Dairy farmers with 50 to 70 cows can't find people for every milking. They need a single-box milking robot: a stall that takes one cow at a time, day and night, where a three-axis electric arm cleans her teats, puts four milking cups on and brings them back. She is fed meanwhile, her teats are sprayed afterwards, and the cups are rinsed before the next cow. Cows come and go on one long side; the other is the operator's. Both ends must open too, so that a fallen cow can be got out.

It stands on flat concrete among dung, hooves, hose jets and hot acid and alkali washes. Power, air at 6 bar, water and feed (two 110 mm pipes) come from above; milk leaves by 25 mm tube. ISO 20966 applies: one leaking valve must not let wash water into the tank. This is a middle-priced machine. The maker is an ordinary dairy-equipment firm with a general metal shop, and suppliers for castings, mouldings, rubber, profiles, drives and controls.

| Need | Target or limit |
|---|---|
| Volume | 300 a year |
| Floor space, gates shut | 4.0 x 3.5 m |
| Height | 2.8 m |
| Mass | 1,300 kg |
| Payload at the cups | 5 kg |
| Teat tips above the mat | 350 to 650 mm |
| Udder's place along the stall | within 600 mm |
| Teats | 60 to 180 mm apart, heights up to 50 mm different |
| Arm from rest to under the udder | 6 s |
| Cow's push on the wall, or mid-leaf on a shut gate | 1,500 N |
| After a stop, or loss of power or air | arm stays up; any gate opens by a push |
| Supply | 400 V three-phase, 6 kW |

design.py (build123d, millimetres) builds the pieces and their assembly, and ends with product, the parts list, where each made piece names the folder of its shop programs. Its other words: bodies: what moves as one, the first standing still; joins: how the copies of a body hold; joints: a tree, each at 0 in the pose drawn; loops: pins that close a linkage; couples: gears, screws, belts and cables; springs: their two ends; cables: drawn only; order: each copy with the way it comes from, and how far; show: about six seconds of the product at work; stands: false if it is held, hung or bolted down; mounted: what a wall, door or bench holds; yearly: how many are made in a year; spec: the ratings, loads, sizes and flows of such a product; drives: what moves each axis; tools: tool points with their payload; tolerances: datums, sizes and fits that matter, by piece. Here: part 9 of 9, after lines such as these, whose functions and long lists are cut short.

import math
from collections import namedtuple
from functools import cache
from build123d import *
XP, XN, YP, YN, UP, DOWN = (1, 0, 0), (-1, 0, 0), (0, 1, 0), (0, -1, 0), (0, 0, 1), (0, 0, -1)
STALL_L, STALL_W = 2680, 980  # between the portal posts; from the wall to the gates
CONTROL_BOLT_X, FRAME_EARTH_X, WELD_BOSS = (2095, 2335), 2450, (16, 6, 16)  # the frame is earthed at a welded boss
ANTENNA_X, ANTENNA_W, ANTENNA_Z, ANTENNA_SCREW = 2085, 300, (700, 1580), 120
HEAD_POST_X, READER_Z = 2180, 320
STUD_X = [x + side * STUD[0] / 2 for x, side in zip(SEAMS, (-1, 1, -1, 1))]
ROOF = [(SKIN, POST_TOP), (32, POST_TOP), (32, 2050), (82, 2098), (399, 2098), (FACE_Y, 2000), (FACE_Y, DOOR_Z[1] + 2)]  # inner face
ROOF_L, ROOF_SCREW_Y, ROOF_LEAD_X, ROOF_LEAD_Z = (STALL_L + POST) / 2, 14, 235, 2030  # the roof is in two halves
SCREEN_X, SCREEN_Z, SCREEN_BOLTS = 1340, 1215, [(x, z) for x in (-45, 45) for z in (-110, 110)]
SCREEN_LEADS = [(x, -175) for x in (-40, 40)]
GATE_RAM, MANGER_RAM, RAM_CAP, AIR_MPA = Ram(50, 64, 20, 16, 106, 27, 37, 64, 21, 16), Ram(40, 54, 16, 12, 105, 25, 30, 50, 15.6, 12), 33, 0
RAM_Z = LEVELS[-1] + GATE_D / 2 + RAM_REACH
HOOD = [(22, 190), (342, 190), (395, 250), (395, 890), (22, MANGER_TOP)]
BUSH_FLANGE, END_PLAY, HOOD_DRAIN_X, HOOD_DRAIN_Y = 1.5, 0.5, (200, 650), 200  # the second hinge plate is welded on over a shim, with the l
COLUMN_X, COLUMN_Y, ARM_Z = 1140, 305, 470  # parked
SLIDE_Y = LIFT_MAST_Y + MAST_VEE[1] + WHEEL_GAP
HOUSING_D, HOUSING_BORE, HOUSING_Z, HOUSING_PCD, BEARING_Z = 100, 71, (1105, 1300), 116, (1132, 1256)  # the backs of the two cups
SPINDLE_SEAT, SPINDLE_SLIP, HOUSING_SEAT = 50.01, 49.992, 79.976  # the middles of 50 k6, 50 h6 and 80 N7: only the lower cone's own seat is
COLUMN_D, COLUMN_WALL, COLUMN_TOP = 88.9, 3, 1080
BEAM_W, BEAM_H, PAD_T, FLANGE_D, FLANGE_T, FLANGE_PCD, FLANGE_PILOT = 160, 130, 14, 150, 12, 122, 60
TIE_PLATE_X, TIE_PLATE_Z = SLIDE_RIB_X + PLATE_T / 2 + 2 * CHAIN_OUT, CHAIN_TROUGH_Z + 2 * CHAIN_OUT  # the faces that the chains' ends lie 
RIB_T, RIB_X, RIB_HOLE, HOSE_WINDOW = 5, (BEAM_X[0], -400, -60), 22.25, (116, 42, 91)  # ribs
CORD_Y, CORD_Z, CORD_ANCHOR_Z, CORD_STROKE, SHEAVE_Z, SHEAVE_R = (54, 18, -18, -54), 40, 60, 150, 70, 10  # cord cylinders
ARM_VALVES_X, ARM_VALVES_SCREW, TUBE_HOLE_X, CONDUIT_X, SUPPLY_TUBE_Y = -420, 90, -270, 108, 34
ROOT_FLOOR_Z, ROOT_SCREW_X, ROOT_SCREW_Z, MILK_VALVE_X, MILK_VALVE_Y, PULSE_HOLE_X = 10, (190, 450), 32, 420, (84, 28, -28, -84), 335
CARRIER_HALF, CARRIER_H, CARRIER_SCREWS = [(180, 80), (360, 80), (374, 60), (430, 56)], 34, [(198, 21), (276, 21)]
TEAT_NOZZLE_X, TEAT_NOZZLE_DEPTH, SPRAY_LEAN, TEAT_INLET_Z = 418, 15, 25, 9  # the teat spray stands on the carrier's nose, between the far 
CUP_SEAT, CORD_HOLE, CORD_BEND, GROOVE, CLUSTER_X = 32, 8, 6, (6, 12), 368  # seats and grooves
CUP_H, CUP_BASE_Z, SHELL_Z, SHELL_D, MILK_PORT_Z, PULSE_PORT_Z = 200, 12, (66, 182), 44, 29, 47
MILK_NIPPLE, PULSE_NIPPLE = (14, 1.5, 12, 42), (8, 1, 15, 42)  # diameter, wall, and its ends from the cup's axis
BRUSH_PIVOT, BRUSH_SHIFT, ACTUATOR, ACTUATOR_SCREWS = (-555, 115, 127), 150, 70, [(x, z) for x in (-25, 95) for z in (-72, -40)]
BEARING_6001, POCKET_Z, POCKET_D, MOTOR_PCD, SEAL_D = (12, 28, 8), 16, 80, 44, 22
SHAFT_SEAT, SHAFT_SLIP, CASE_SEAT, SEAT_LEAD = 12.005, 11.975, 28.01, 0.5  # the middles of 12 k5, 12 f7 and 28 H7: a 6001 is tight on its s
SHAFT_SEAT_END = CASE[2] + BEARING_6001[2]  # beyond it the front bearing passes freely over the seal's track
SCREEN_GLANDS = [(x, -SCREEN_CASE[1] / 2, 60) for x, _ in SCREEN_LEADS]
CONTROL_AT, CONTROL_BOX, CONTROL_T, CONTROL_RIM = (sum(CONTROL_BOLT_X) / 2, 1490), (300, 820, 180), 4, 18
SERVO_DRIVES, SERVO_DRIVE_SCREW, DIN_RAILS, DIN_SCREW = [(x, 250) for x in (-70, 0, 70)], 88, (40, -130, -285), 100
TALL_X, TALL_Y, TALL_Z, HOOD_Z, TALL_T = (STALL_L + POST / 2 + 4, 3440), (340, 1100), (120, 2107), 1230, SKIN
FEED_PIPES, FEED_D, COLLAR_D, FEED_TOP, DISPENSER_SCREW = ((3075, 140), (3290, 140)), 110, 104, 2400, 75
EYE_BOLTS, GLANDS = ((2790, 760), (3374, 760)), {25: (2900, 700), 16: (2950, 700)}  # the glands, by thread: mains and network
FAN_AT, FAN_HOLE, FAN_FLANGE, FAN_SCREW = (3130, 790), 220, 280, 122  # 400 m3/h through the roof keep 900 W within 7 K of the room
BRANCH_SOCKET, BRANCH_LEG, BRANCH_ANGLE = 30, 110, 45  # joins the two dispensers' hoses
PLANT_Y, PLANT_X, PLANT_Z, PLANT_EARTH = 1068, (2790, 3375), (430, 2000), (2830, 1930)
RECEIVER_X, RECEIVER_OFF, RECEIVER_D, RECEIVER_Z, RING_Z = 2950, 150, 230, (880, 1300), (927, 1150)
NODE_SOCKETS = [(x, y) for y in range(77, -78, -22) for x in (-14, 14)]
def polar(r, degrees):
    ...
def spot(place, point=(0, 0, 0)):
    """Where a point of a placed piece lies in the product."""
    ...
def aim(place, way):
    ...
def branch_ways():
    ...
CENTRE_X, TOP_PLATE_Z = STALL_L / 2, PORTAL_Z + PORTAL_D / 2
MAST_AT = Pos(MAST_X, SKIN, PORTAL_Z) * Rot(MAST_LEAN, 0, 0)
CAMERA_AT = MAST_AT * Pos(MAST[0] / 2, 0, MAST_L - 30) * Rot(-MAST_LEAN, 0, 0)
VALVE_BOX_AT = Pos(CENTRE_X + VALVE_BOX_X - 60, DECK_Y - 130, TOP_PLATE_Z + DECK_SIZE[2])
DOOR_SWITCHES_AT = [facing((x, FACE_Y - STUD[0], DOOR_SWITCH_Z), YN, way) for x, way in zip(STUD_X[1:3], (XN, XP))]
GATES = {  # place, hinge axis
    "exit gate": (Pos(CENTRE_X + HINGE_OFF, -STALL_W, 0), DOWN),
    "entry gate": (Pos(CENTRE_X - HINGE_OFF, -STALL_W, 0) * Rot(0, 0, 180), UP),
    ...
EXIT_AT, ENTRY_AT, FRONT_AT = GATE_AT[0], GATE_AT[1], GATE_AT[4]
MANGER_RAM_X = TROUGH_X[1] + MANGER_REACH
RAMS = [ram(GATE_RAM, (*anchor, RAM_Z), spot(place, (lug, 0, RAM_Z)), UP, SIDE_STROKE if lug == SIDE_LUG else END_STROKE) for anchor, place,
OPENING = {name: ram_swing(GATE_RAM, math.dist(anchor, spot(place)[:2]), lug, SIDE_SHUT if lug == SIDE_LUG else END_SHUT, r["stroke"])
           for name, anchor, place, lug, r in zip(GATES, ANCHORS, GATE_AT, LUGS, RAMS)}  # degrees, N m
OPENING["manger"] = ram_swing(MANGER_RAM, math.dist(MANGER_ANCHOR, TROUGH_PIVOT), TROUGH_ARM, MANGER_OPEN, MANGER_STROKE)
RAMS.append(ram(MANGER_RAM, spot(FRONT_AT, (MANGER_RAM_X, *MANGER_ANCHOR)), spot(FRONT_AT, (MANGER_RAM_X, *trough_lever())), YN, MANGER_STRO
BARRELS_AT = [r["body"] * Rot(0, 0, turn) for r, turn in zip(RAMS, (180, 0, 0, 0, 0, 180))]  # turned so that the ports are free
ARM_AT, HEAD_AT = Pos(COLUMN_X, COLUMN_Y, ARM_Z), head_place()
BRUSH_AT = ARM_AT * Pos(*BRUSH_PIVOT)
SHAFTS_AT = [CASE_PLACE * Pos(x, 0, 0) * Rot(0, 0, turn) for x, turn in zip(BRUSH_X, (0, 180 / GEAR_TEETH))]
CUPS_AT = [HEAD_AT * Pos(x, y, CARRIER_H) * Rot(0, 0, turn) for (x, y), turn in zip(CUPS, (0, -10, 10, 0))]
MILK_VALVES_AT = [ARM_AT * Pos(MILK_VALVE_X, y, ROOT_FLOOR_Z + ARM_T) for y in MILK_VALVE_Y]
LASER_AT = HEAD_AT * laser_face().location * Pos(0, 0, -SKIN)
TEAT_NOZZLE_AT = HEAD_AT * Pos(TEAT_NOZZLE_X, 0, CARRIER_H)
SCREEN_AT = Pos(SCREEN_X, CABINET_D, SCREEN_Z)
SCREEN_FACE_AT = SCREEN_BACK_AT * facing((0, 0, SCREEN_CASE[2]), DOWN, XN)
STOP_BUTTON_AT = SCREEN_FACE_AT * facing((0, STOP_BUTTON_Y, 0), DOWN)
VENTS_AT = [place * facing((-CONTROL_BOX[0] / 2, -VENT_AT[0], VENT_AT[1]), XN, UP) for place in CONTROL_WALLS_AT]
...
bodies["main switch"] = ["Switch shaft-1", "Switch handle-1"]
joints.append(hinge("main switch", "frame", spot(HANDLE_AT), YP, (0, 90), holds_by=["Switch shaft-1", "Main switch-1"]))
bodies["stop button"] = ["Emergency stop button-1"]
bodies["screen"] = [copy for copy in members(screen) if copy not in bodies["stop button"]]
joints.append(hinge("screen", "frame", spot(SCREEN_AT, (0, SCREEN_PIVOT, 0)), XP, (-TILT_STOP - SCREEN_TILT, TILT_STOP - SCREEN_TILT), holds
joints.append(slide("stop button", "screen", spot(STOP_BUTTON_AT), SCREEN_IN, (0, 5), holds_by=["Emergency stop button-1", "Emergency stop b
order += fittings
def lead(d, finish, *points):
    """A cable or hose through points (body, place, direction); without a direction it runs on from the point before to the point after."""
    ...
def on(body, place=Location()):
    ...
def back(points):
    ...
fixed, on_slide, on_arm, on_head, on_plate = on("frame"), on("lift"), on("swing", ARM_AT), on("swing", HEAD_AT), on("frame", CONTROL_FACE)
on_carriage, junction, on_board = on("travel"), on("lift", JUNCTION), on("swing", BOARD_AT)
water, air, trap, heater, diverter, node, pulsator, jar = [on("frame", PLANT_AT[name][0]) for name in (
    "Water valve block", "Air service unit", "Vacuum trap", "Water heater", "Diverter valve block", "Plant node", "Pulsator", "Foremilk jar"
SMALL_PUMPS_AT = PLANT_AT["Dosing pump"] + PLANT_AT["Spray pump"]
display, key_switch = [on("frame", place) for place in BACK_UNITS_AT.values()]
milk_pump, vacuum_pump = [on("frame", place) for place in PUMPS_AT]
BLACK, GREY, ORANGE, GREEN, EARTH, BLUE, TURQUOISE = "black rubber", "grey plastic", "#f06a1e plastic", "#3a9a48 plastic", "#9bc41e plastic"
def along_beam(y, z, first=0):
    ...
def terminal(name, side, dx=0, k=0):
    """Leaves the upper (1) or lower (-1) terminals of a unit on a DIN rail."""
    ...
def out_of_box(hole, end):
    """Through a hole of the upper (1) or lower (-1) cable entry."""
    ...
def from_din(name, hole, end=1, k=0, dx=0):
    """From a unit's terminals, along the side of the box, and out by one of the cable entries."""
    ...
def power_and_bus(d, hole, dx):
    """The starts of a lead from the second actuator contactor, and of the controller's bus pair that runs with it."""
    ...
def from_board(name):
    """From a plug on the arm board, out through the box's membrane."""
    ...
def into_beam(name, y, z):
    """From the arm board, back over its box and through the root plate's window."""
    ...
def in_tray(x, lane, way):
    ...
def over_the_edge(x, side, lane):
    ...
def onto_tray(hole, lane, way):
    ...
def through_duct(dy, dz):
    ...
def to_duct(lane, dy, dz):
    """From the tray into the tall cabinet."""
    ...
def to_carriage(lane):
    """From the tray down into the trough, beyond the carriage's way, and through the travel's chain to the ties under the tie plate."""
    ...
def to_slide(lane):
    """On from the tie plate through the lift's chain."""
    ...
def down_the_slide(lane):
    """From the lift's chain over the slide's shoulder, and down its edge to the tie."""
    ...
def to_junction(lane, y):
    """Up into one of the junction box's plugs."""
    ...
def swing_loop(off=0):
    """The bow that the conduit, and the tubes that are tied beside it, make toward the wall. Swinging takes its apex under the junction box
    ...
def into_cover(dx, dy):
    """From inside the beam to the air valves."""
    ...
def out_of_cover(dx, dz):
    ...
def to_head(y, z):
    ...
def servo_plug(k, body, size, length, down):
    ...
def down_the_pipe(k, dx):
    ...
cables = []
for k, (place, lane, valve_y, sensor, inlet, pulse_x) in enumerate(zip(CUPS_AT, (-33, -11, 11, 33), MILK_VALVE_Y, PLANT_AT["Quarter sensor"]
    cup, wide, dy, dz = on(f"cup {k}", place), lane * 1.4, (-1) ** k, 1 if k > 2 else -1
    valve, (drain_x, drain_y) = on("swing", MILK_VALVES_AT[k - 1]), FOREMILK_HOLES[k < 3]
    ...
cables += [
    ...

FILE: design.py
    # Teat spray, from its pump, and air at 6 bar pass both chains, are tied to the junction box's fin, and follow the conduit's bow into the beam
    *[lead(d, TURQUOISE, *start, fixed(3000, 520 + 15 * side, 1750), *back(to_duct(lane, *duct)), in_tray(CONTROL_AT[0] - 200, lane, XN), *down_the_slide(lane), junction(82, 56 + 5 * side, -15, DOWN),
           junction(7, 62 + 5 * side, -112, DOWN), *swing_loop(16 * side), *[on_arm(CONDUIT_X, side * SUPPLY_TUBE_Y, BEAM_H + z, DOWN) for z in (6, -8)], *end)
      for d, side, lane, duct, start, end in (
          (6, 1, 7, (-12, -3), [on("frame", PLANT_AT["Spray pump"][0])(12, 36, 99, YP), fixed(3310, 900, 640), fixed(3290, 760, 900, UP)],
           [*back(along_beam(50, 78)), on_head(60, -68, 65), on_head(150, -66, 50), on_head(260, 0, CARRIER_H + TEAT_INLET_Z, XP), on("swing", TEAT_NOZZLE_AT)(-12, 0, TEAT_INLET_Z, XP)]),
          (8, -1, 6, (-22, -5), [air(54, 5, 60, UP), air(54, 20, 160), fixed(3250, 760, 900, UP)],
           [*back(along_beam(-50, 78, 2)), *into_cover(0, 0), on_arm(ARM_VALVES_X + 72, 0, BEAM_H + 12, XN)]))],
    lead(10, BLUE, *down_the_pipe(0, 9), fixed(3120, 840, 900, DOWN), air(-26, 5, 35, XP)),
    lead(6, BLUE, air(0, 25, 50, YP), fixed(3120, 900, 680), diverter(0, 0, 145, DOWN)),
    *[lead(6, BLUE, on_arm(ARM_VALVES_X - 72, 8 * side, BEAM_H + 33, XN), *out_of_cover(4 * side, -3), on_arm(-625 + 4 * side, 112 + 12 * side, 130, DOWN),
           on("swing", BRUSH_AT)(-ACTUATOR / 2, 14 * side, -40, XP)) for side in (-1, 1)],
    *[lead(62, "clear", fixed(x, y - 55, TALL_Z[1] - 340, DOWN), on("frame", BRANCH_AT)(BRANCH_LEG * way[0], 0, 5 + BRANCH_LEG * way[2], [-v for v in way])) for (x, y), way in zip(FEED_PIPES, branch_ways())],
]
# Supply: 400 V three-phase with neutral and earth, 16 A, through the main switch with its residual current trip, then the breakers
# 230 V, from one phase each to neutral: three servo drives, 12 A peak each, and the power supply; a power lead and an encoder lead run to each motor, and the lift's carries its brake
# 400 V through the three starters: milk pump 1.4 A, vacuum pump 2.6 A, heater 4.4 A
# 24 V, 20 A, through the circuit protector's channels: controller and readers 1 A; network switch 1.7 A, which feeds screen and camera by PoE; safety relay, door switches and coils 0.7 A; fan 0.2 A; brake 0.5 A
# Three more channels pass both actuator contactors: plant node with the roof fan, wash display and key switch 7.4 A, gate valves 0.5 A and arm 8 A. A bus pair from the controller runs beside each
# The arm's 24 V and RS-485 go through the conduit to its board, which drives four milk valves, six air valves and the brush motor (2.2 A rated, limited to 5.5 A), feeds the laser, and reads the four cord cylinders' and the brush arm's two switches
# The emergency stop's two contacts and the side doors' switches go to the safety relay. It takes the servo drives' torque off, sets the brake, and drops the starters, the actuator contactors and the dump valve:
# brushes, augers and pumps stop, the milk valves shut and free the cups, and gates with their locks, manger, cords and brush arm are vented
for k, (body, size, length) in enumerate((("frame", 60, 125), ("travel", 80, 180), ("lift", 60, 125))):
    for j, (d, finish, down) in enumerate(((9, ORANGE, 44), (7, GREEN, 14))):
        plug, hole, lane = servo_plug(k, body, size, length, down), (6, 3, 1)[k] + 8 * j, 2 * k + j - 2
        x, y, z = plug[1]
        way = ([fixed(2090, y - 90, 1960 - 12 * j, XN), fixed(x, y, 1750, DOWN)] if k == 0 else
               [*onto_tray(hole, lane, XN), *to_carriage(lane), on_carriage(COLUMN_X + 178 + 12 * j, 130 - 6 * j, TIE_PLATE_Z - 12, (0.3, 0.9, 0.2)), on_carriage(x, y - 75, z - 70, UP)] if k == 1 else
               [*onto_tray(hole, lane, XN), *to_slide(lane), on_slide(x + 35, SLIDE_Y + 30, z + 8, (0.4, 0.9, 0)), on_slide(x + 80, y, z, YP), on_slide(x + 40, y + 40, z, XN)])
        cables.append(lead(d, finish, on_plate(SERVO_DRIVES[2 - k][0] + 8 + 12 * j, SERVO_DRIVES[k][1] + 78, 40 + 25 * j, YP), *out_of_box(hole, 1), *way, plug))
    x, y = SERVO_DRIVES[k]
    cables += [lead(8, GREY, terminal("Breaker row", 1, 18 * k - 18), on_plate(-108, -200, 20 + 9 * k), on_plate(-128, -100, 20 + 9 * k, YP), on_plate(-128, 80, 20 + 9 * k, YP), on_plate(x + 14, y - 78, 60, YP)),
               *[lead(5, finish, terminal(unit, 1, dx), *way, on_plate(x + 20, y - 78, z, YP)) for unit, finish, dx, way, z in (
                   ("Controller", GREEN, 12 * k - 40, [], 90), ("Safety relay", "yellow plastic", 6 * k - 6, [on_plate(-40, -45, 125, YP), on_plate(-40, 110, 125, YP)], 120))]]
to_mains = [*onto_tray(7, 0, XP), *to_duct(0, -17, 12), *[fixed(*GLANDS[25], z, UP) for z in (TALL_Z[1] - 20, TALL_TOP + 24, FEED_TOP)]]
cables += [
    lead(14, BLACK, *from_din("Main switch", 7), *to_mains),
    lead(6, GREY, *from_din("Network switch", 0, dx=-14), *onto_tray(0, 1, XP), *to_duct(1, -5, 24), *[fixed(*GLANDS[16], z, UP) for z in (TALL_Z[1] - 20, TALL_TOP + 24, FEED_TOP)]),
    # The mains lead's earth core goes to the control plate's stud, and on from there to the frame's and the tall cabinet's
    *[lead(5, EARTH, on("frame", EARTHS_AT[k])(0, -22, 3.4, YN), *way) for k, way in (
        (0, [on_plate(95, 350, 40), *out_of_box(7, 1), *to_mains]),
        (0, [on_plate(138, 280, 8, YN), on_plate(138, -340, 8, YN), *out_of_box(0, -1), fixed(FRAME_EARTH_X - 60, 90, 1000, XP), on("frame", EARTHS_AT[1])(0, -22, 3.4, YP)]),
        (1, [fixed(2540, 120, 1100, UP), fixed(2620, 390, 1760), *through_duct(12, 3), fixed(2810, 900, 1860), on("frame", EARTHS_AT[2])(0, -22, 3.4, YP)]))],
    *[lead(6, GREY, terminal(a, -1, 8), *back([terminal(b, side, -8, k)])) for a, b, side, k in (
        ("Main switch", "Breaker row", 1, 0), *[("Breaker row", "Starter", -1, k) for k in range(3)], *[("Safety relay", "Starter", 1, k) for k in range(3)],
        ("Power supply", "Circuit protector", 1, 0), ("Controller", "Circuit protector", 1, 0), ("Controller", "Network switch", 1, 0), ("Controller", "Safety relay", 1, 0))],
    *[lead(5, finish, terminal(a, 1, dx), on_plate(x, -52, 70), *back([terminal(b, side, dx, k)])) for finish, a, dx, x, b, side, k in (
        (GREY, "Circuit protector", -14, -60, "Network switch", 1, 0), (GREY, "Circuit protector", -4, -28, "Safety relay", 1, 0), (GREY, "Circuit protector", 8, 35, "Actuator contactor", -1, 0),
        ("yellow plastic", "Safety relay", -4, 10, "Actuator contactor", -1, 0), ("yellow plastic", "Safety relay", 4, 30, "Actuator contactor", -1, 1))],
    lead(6, GREY, terminal("Actuator contactor", 1), on_plate(80, 110, 45, XP), *back([terminal("Actuator contactor", 1, -8, 1)])),
    lead(4, GREY, terminal("Circuit protector", 1, 14), on_plate(-40, -45, 135, YP), on_plate(-40, 110, 135, YP), on_plate(SERVO_DRIVES[1][0] + 8, SERVO_DRIVES[1][1] - 78, 135, YP)),  # the brake's supply
    lead(6, "yellow plastic", *from_din("Safety relay", 3, -1, dx=6), fixed(2300, 150, 1020), fixed(2540, 150, 1100, UP), fixed(2620, 400, 1740), *through_duct(9, -5), fixed(2900, 560, 1700), fixed(3200, 740, 900, DOWN),
         air(46, 30, 60, DOWN)),
    lead(5, "yellow plastic", *from_din("Safety relay", 11, -1, dx=-6), fixed(2080, 300, 1030), fixed(1950, 428, 1060, XN), fixed(1620, 430, 1060, XN), fixed(STUD_X[2], 431, 1200, UP),
         on("frame", DOOR_SWITCHES_AT[1])(0, -30, 7, YP)),
    lead(5, "yellow plastic", *[on("frame", place)(-14, 0, 5, way) for place, way in zip(DOOR_SWITCHES_AT[::-1], (XN, XP))]),
    lead(6, GREY, terminal("Breaker row", 1, 30), on_plate(-108, -195, 10), on_plate(-120, -100, 10, YP), *back([terminal("Power supply", -1, -20)])),
    lead(4, GREY, terminal("Circuit protector", -1, -12), on_plate(-70, -208, 60, XN), on("frame", VENTS_AT[0])(-44, 20, -36, UP)),
    *[lead(9, BLACK, *from_din("Starter", hole, k=k), *onto_tray(hole, k + 2, XP), *to_duct(k + 2, *duct), *end) for k, (hole, duct, end) in enumerate((
        (15, (8, 22), [fixed(2830, 640, 1400, DOWN), milk_pump(0, 45, 194, DOWN)]), (5, (18, 14), [fixed(3060, 560, 1400, DOWN), vacuum_pump(0, 45, 252, DOWN)]),
        (13, (23, 3), [fixed(3120, 780, 1560), heater(0, 250, 200, YN)])))],
    *[lead(d, finish, *start, *onto_tray(4, 5, XP), *to_duct(5, 1, 6), fixed(3000, 800, 1750), node(*NODE_SOCKETS[0], 45, DOWN)) for d, finish, start in power_and_bus(9, 4, 10)],
    lead(5, GREY, node(*NODE_SOCKETS[0], 45, UP), fixed(3100, 960, 1900, UP), fixed(3070, PLANT_Y - 15, PLANT_Z[1] + 30, YP), fixed(3062, PLANT_Y + 15, PLANT_Z[1] - 20, DOWN), display(-2, 22, -16, YN), display(-2, 0, 2, UP)),
    lead(4, GREY, display(3, 0, 2, DOWN), display(3, -22, -16, YN), key_switch(0, 22, -16, YN), key_switch(0, 0, 2, UP)),
    *[lead(6, GREY, node(*socket, 45, UP), *way) for socket, way in zip(NODE_SOCKETS[1:], (
        [pulsator(60, 0, 85, DOWN)], *[[fixed(x, y + 230, TALL_Z[1] - 270, YN)] for x, y in FEED_PIPES], *[[on("frame", place)(0, 20, 80, DOWN)] for place in PLANT_AT["Quarter sensor"]],
        [fixed(RECEIVER_X, PLANT_Y - RECEIVER_OFF - 60, RECEIVER_Z[1], DOWN)],  # level probe
        [fixed(FAN_AT[0], FAN_AT[1] + 70, TALL_TOP - 65, UP)], [fixed(3100, 850, 1300, DOWN), fixed(3080, 850, 800), fixed(2850, 900, 650), jar(0, 62, 45, YN)],
        *[[fixed(3110, 900 - 8 * k, 1300, DOWN), fixed(3110, 880 - 8 * k, 900, DOWN), end] for k, end in enumerate((
            *[on("frame", place)(0, 0, 113, DOWN) for place in SMALL_PUMPS_AT], diverter(96, 0, 145, DOWN), water(36, 0, 95, DOWN)))]))],
    *[lead(d, finish, *start, *onto_tray(12, 4, XN), *to_junction(lane, 85)) for (d, finish, start), lane in zip(power_and_bus(9, 12, 22), (4, 8))],
    lead(6, ORANGE, *from_din("Network switch", 8), *onto_tray(8, 5, XN), *to_junction(5, 40)),
    # The conduit is clamped in the junction box's strain relief and in the beam's gland, and is free between them, with slack for the whole swing
    lead(28, BLACK, junction(-20, 60, -73, DOWN), *swing_loop(), on_arm(CONDUIT_X, 0, BEAM_H + 34, DOWN), on_arm(CONDUIT_X, 0, BEAM_H + 14, DOWN)),
    lead(9, GREY, on_arm(CONDUIT_X + 3, 0, BEAM_H + 14, DOWN), on_arm(CONDUIT_X + 3, 0, BEAM_H - 14, DOWN), *back(into_beam("supply", -20, 95))),
    lead(6, ORANGE, on_arm(CONDUIT_X - 5, 0, BEAM_H + 14, DOWN), on_arm(CONDUIT_X - 5, 0, BEAM_H - 14, DOWN), *to_head(38, 104), on("swing", LASER_AT)(3, -8, -70, UP)),
    *[lead(4, GREY, *from_board(f"milk {k}"), on_arm(330, y * 0.6, 120), on("swing", place)(-16, 0, 120, XP)) for k, (y, place) in enumerate(zip(MILK_VALVE_Y[::-1], MILK_VALVES_AT[::-1]), 1)],
    *[lead(3, GREY, *into_beam("cups", 44, 74), *back(along_beam(44, 76, 2)), on_arm(RIB_X[1] + RIB_T + CORD_STROKE + 15, y, CORD_Z + 13.25, DOWN)) for y in CORD_Y],  # the reed switches that tell a cup is home
    lead(4, GREY, *into_beam("brush arm", 20, 108), *back(along_beam(20, 108, 2)), *into_cover(10, 0), on_arm(ARM_VALVES_X + 72, 37, BEAM_H + 30, XN), on_arm(ARM_VALVES_X - 72, 37, BEAM_H + 30, XN),
         *out_of_cover(-5, 3), on_arm(-632, 105, 130, DOWN), on("swing", BRUSH_AT)(-ACTUATOR / 2, 0, -24, XP)),
    lead(6, GREY, *into_beam("air", -51, 91), *back(along_beam(-51, 91, 2)), *into_cover(0, -10), on_arm(ARM_VALVES_X + 72, -20, BEAM_H + 14, XN)),
    lead(6, BLACK, *into_beam("laser", 51, 91), *to_head(51, 91), on("swing", LASER_AT)(-3, -8, -70, UP)),
    lead(6, "white plastic", *into_beam("brush", -38, 104), *back(along_beam(-38, 104, 2)), *into_cover(0, 10), on_arm(ARM_VALVES_X + 72, 37, BEAM_H + 40, XN),
         on_arm(ARM_VALVES_X - 72, 37, BEAM_H + 40, XN), *out_of_cover(0, 4), on("brush arm", BRUSH_AT)(-30, 10, 110), on("brush arm", BRUSH_AT)(90, 60, 215), on("brush arm", SHAFTS_AT[0])(0, 0, -120, UP)),
    *[lead(6, finish, *from_din(unit, 6 + k, -1), fixed(2100, 300, 1020), fixed(1950, 415, 1048 + 8 * k, XN), fixed(SCREEN_X + x + 140, 415, 1048 + 8 * k, XN), on("frame", SCREEN_AT)(x, 0, z, YP),
           *[on("screen", SCREEN_FACE_AT)(x, SCREEN_GLANDS[0][1] + y, SCREEN_GLANDS[0][2], YP) for y in (-26, 14)], on("screen", SCREEN_FACE_AT)(x, bend, 64, YP), end)
      for k, (unit, finish, (x, z), bend, end) in enumerate(zip(("Network switch", "Safety relay"), (BLACK, "yellow plastic"), SCREEN_LEADS, (-100, 75),
                                                          (on("screen", SCREEN_FACE_AT)(0, -60, 42, DOWN), on("screen", STOP_BUTTON_AT)(0, 0, -47, UP))))],
    lead(6, BLACK, *from_din("Network switch", 2, dx=14), *onto_tray(2, 8, XN), in_tray(ROOF_LEAD_X + 180, 8, XN), over_the_edge(ROOF_LEAD_X + 40, -1, 0), fixed(ROOF_LEAD_X, ROOF[1][0], ROOF_LEAD_Z, YN),
         on("frame", MAST_AT)(32, 0, 200, UP), on("frame", CAMERA_AT)(30, 0, -40, UP)),
    lead(6, BLACK, *from_din("Controller", 15, -1, dx=40), fixed(2120, 120, 900, DOWN), fixed(ANTENNA_X, -6, 820, YN)),

    lead(6, BLACK, fixed(ANTENNA_X + 95, -14, ANTENNA_Z[0], DOWN), fixed(HEAD_POST_X + 18, -14, READER_Z + 50, DOWN)),
]
# Gates: the air and the bus come through the roof to the valve box; two tubes and the reed switches' lead run from it to each cylinder
valves, ROOF_HOLE_X = on("frame", VALVE_BOX_AT), ROOF_LEAD_X + ROOF_L
cables += [lead(d, finish, *start, over_the_edge(ROOF_HOLE_X + 60 + dx, -1, 0), fixed(ROOF_HOLE_X + dx, ROOF[1][0], ROOF_LEAD_Z, YN), fixed(ROOF_HOLE_X + dx, -300, 2015, YN), valves(70 + 3 * dx, 70, 30, YN))
           for d, finish, dx, start in (*[(d, finish, -5, [*start, *onto_tray(10, 7, XN), in_tray(1850, 7, XN)]) for d, finish, start in power_and_bus(6, 10, 34)],
                                        (8, BLUE, 4, [air(38, 5, 60, UP), air(42, 20, 160), fixed(3238, 760, 900, UP), fixed(3000, 490, 1750), *back(to_duct(8, -21, -14)), in_tray(1850, 8, XN)]))]
for k, (name, r, barrel) in enumerate(zip([*GATES, "manger"], RAMS, BARRELS_AT)):
    port, gate, side = on(f"{name} cylinder", barrel), on("front gate", FRONT_AT), 1 if spot(barrel)[0] > CENTRE_X else -1
    tail, dead, size = r["kind"].tail, r["kind"].dead, r["kind"].size
    for j, (d, finish, z, out) in enumerate(((8, BLUE, tail + RAM_CAP / 2, 16), (8, BLUE, tail + dead + r["stroke"] - RAM_CAP / 2, 16), (4, GREY, tail + 2 * RAM_CAP, 0))):
        x, y, _ = spot(barrel, (0, 100, z))
        way = [fixed(x - side * 70, y, 2030), fixed(x, y, RAM_Z + 65, DOWN)]
        if name == "manger":
            dx, dy = polar(4.8, 120 * j)
            way = [fixed(1850, -110 - 9 * j, 2020, XP), fixed(STALL_L, -110 - 9 * j, 2020, XP), gate(9 * j, 38, 1800, DOWN), gate(9 * j, 38, 220, DOWN), gate(110, 70, 140, XP),
                   gate(590, HOOD_DRAIN_Y + dy, 135, XP), gate(HOOD_DRAIN_X[1] + dx, HOOD_DRAIN_Y + dy, HOOD[0][1], UP), gate(MANGER_RAM_X + 9 * j, 320, 420, UP), port(0, 100, z + 20)]
        cables.append(lead(d, finish, valves(100 * side, 20 * k - 55 + 9 * (j % 2), 25 + 6 * j, (side, 0, 0)), *way, port(0, size / 2 + out, z, YN)))
    if name != "manger":  # the lock's pilot tube, along the barrel
        front, top = tail + dead + r["stroke"] - RAM_CAP / 2, math.copysign(size / 2 + 6, aim(barrel, XP)[2])
        way = [(0, size / 2 + 10, front - 7), (top, size / 2 + 6, front - 50), (top, 15, front - 90), (top, -15, tail + 130), (top, -size / 2 - 6, tail + 90), (0, -size / 2 - 14, tail + RAM_CAP / 2 + 13)]
        cables.append(lead(4, BLUE, *[port(*point, DOWN) for point in way]))

# The cups go on one by one, the rear pair first. For an uneven udder: the travel, swing and lift at which each cup takes its teat
TEATS, TEAT_DUCK, TEAT_DRAW, MILKING = {2: (-5, 65, -140), 3: (-65, 68, -160), 4: (-115, 75, -185), 1: (75, 65, -200)}, 30, 30, (-20, 68, -260)


def arm_to(travel, swing, lift, hanging, seconds):
    """The cups that hang on their teats keep their height, as their cords follow."""
    return {"move": {"travel": travel, "swing": swing, "lift": lift, **{f"cord {k}": (TEATS[k][2] + TEAT_DRAW - lift) / 2 for k in hanging}}, "seconds": seconds}

product = {
    "name": "Milking robot with a three-axis arm",
    "yearly": 300,
    "pieces": pieces,
    "bodies": bodies,
    "joins": joins,
    "joints": joints,
    "loops": loops,
    "couples": couples,
    "springs": springs,
    "drives": drives,
    "tools": [{"on": "Cup carrier-1", "at": spot(HEAD_AT, (CLUSTER_X, 0, CARRIER_H)), "payload_kg": 5}],
    "cables": cables,
    "order": order,
    "show": [
        {"move": {"entry gate": 60, "lift": -330}, "seconds": 1.2},
        {"move": {"entry gate": 0, "manger": OPENING["manger"][0], "travel": 120, "brush arm": BRUSH_SHIFT}, "seconds": 1.2},
        {"move": {"swing": 68, "travel": -60}, "seconds": 1.2},
        {"move": {"lift": -260, "brush 1": 1440}, "seconds": 1.2, "steady": True},
        {"move": {"brush arm": 0, "brush 1": 2160, "lift": -330}, "seconds": 0.9},
        *[arm_to(travel, swing, lift - duck, list(TEATS)[:n], seconds) for n, (travel, swing, lift) in enumerate(TEATS.values()) for duck, seconds in ((TEAT_DUCK, 0.7), (0, 0.3))],
        arm_to(*MILKING, TEATS, 0.7),
        {"move": {f"cord {k}": 0 for k in range(1, 5)}, "seconds": 0.6},
        {"move": {"swing": 48, "travel": 100}, "seconds": 0.8},  # the spray passes under the teats
        {"move": {"swing": 0, "travel": 400, "manger": 0}, "seconds": 1.2},
        {"move": {"exit gate": 60, "travel": 0}, "seconds": 1},
        {"move": {"exit gate": 0, "lift": 0}, "seconds": 1},
    ],
    "tolerances": {  # the swing and brush bearings' seats
        "Brush shaft": {"features": [{"at": [0, SHAFT_SEAT / 2, SHAFT_SEAT_END - BEARING_6001[2] / 2], "size": "js5"}]},
        "Spindle": {"features": [{"at": [SPINDLE_SEAT / 2, 0, BEARING_Z[0] - 8 - COLUMN_TOP], "size": "js6"}, {"at": [SPINDLE_SLIP / 2, 0, BEARING_Z[1] + 8 - COLUMN_TOP], "size": "js6"}]},
        "Bearing housing": {"features": [{"at": [HOUSING_SEAT / 2, 0, z + side * 8 - HOUSING_Z[0]], "size": "JS7"} for z, side in zip(BEARING_Z, (-1, 1))]}},
    "stands": False,
    "mounted": mounted,
    "spec": {"grams": 950000,
             "volts": 400, "watts": 6000, "hot": {"Water heater-1": 90},
             "flows": [{"of": "milk", "bar": 0.45, "in": spot(CUPS_AT[0], (0, 0, CUP_H - 8)), "out": spot(CUPS_AT[0], (2 - MILK_NIPPLE[3], 0, MILK_PORT_Z)), "bore": 9}]},
}
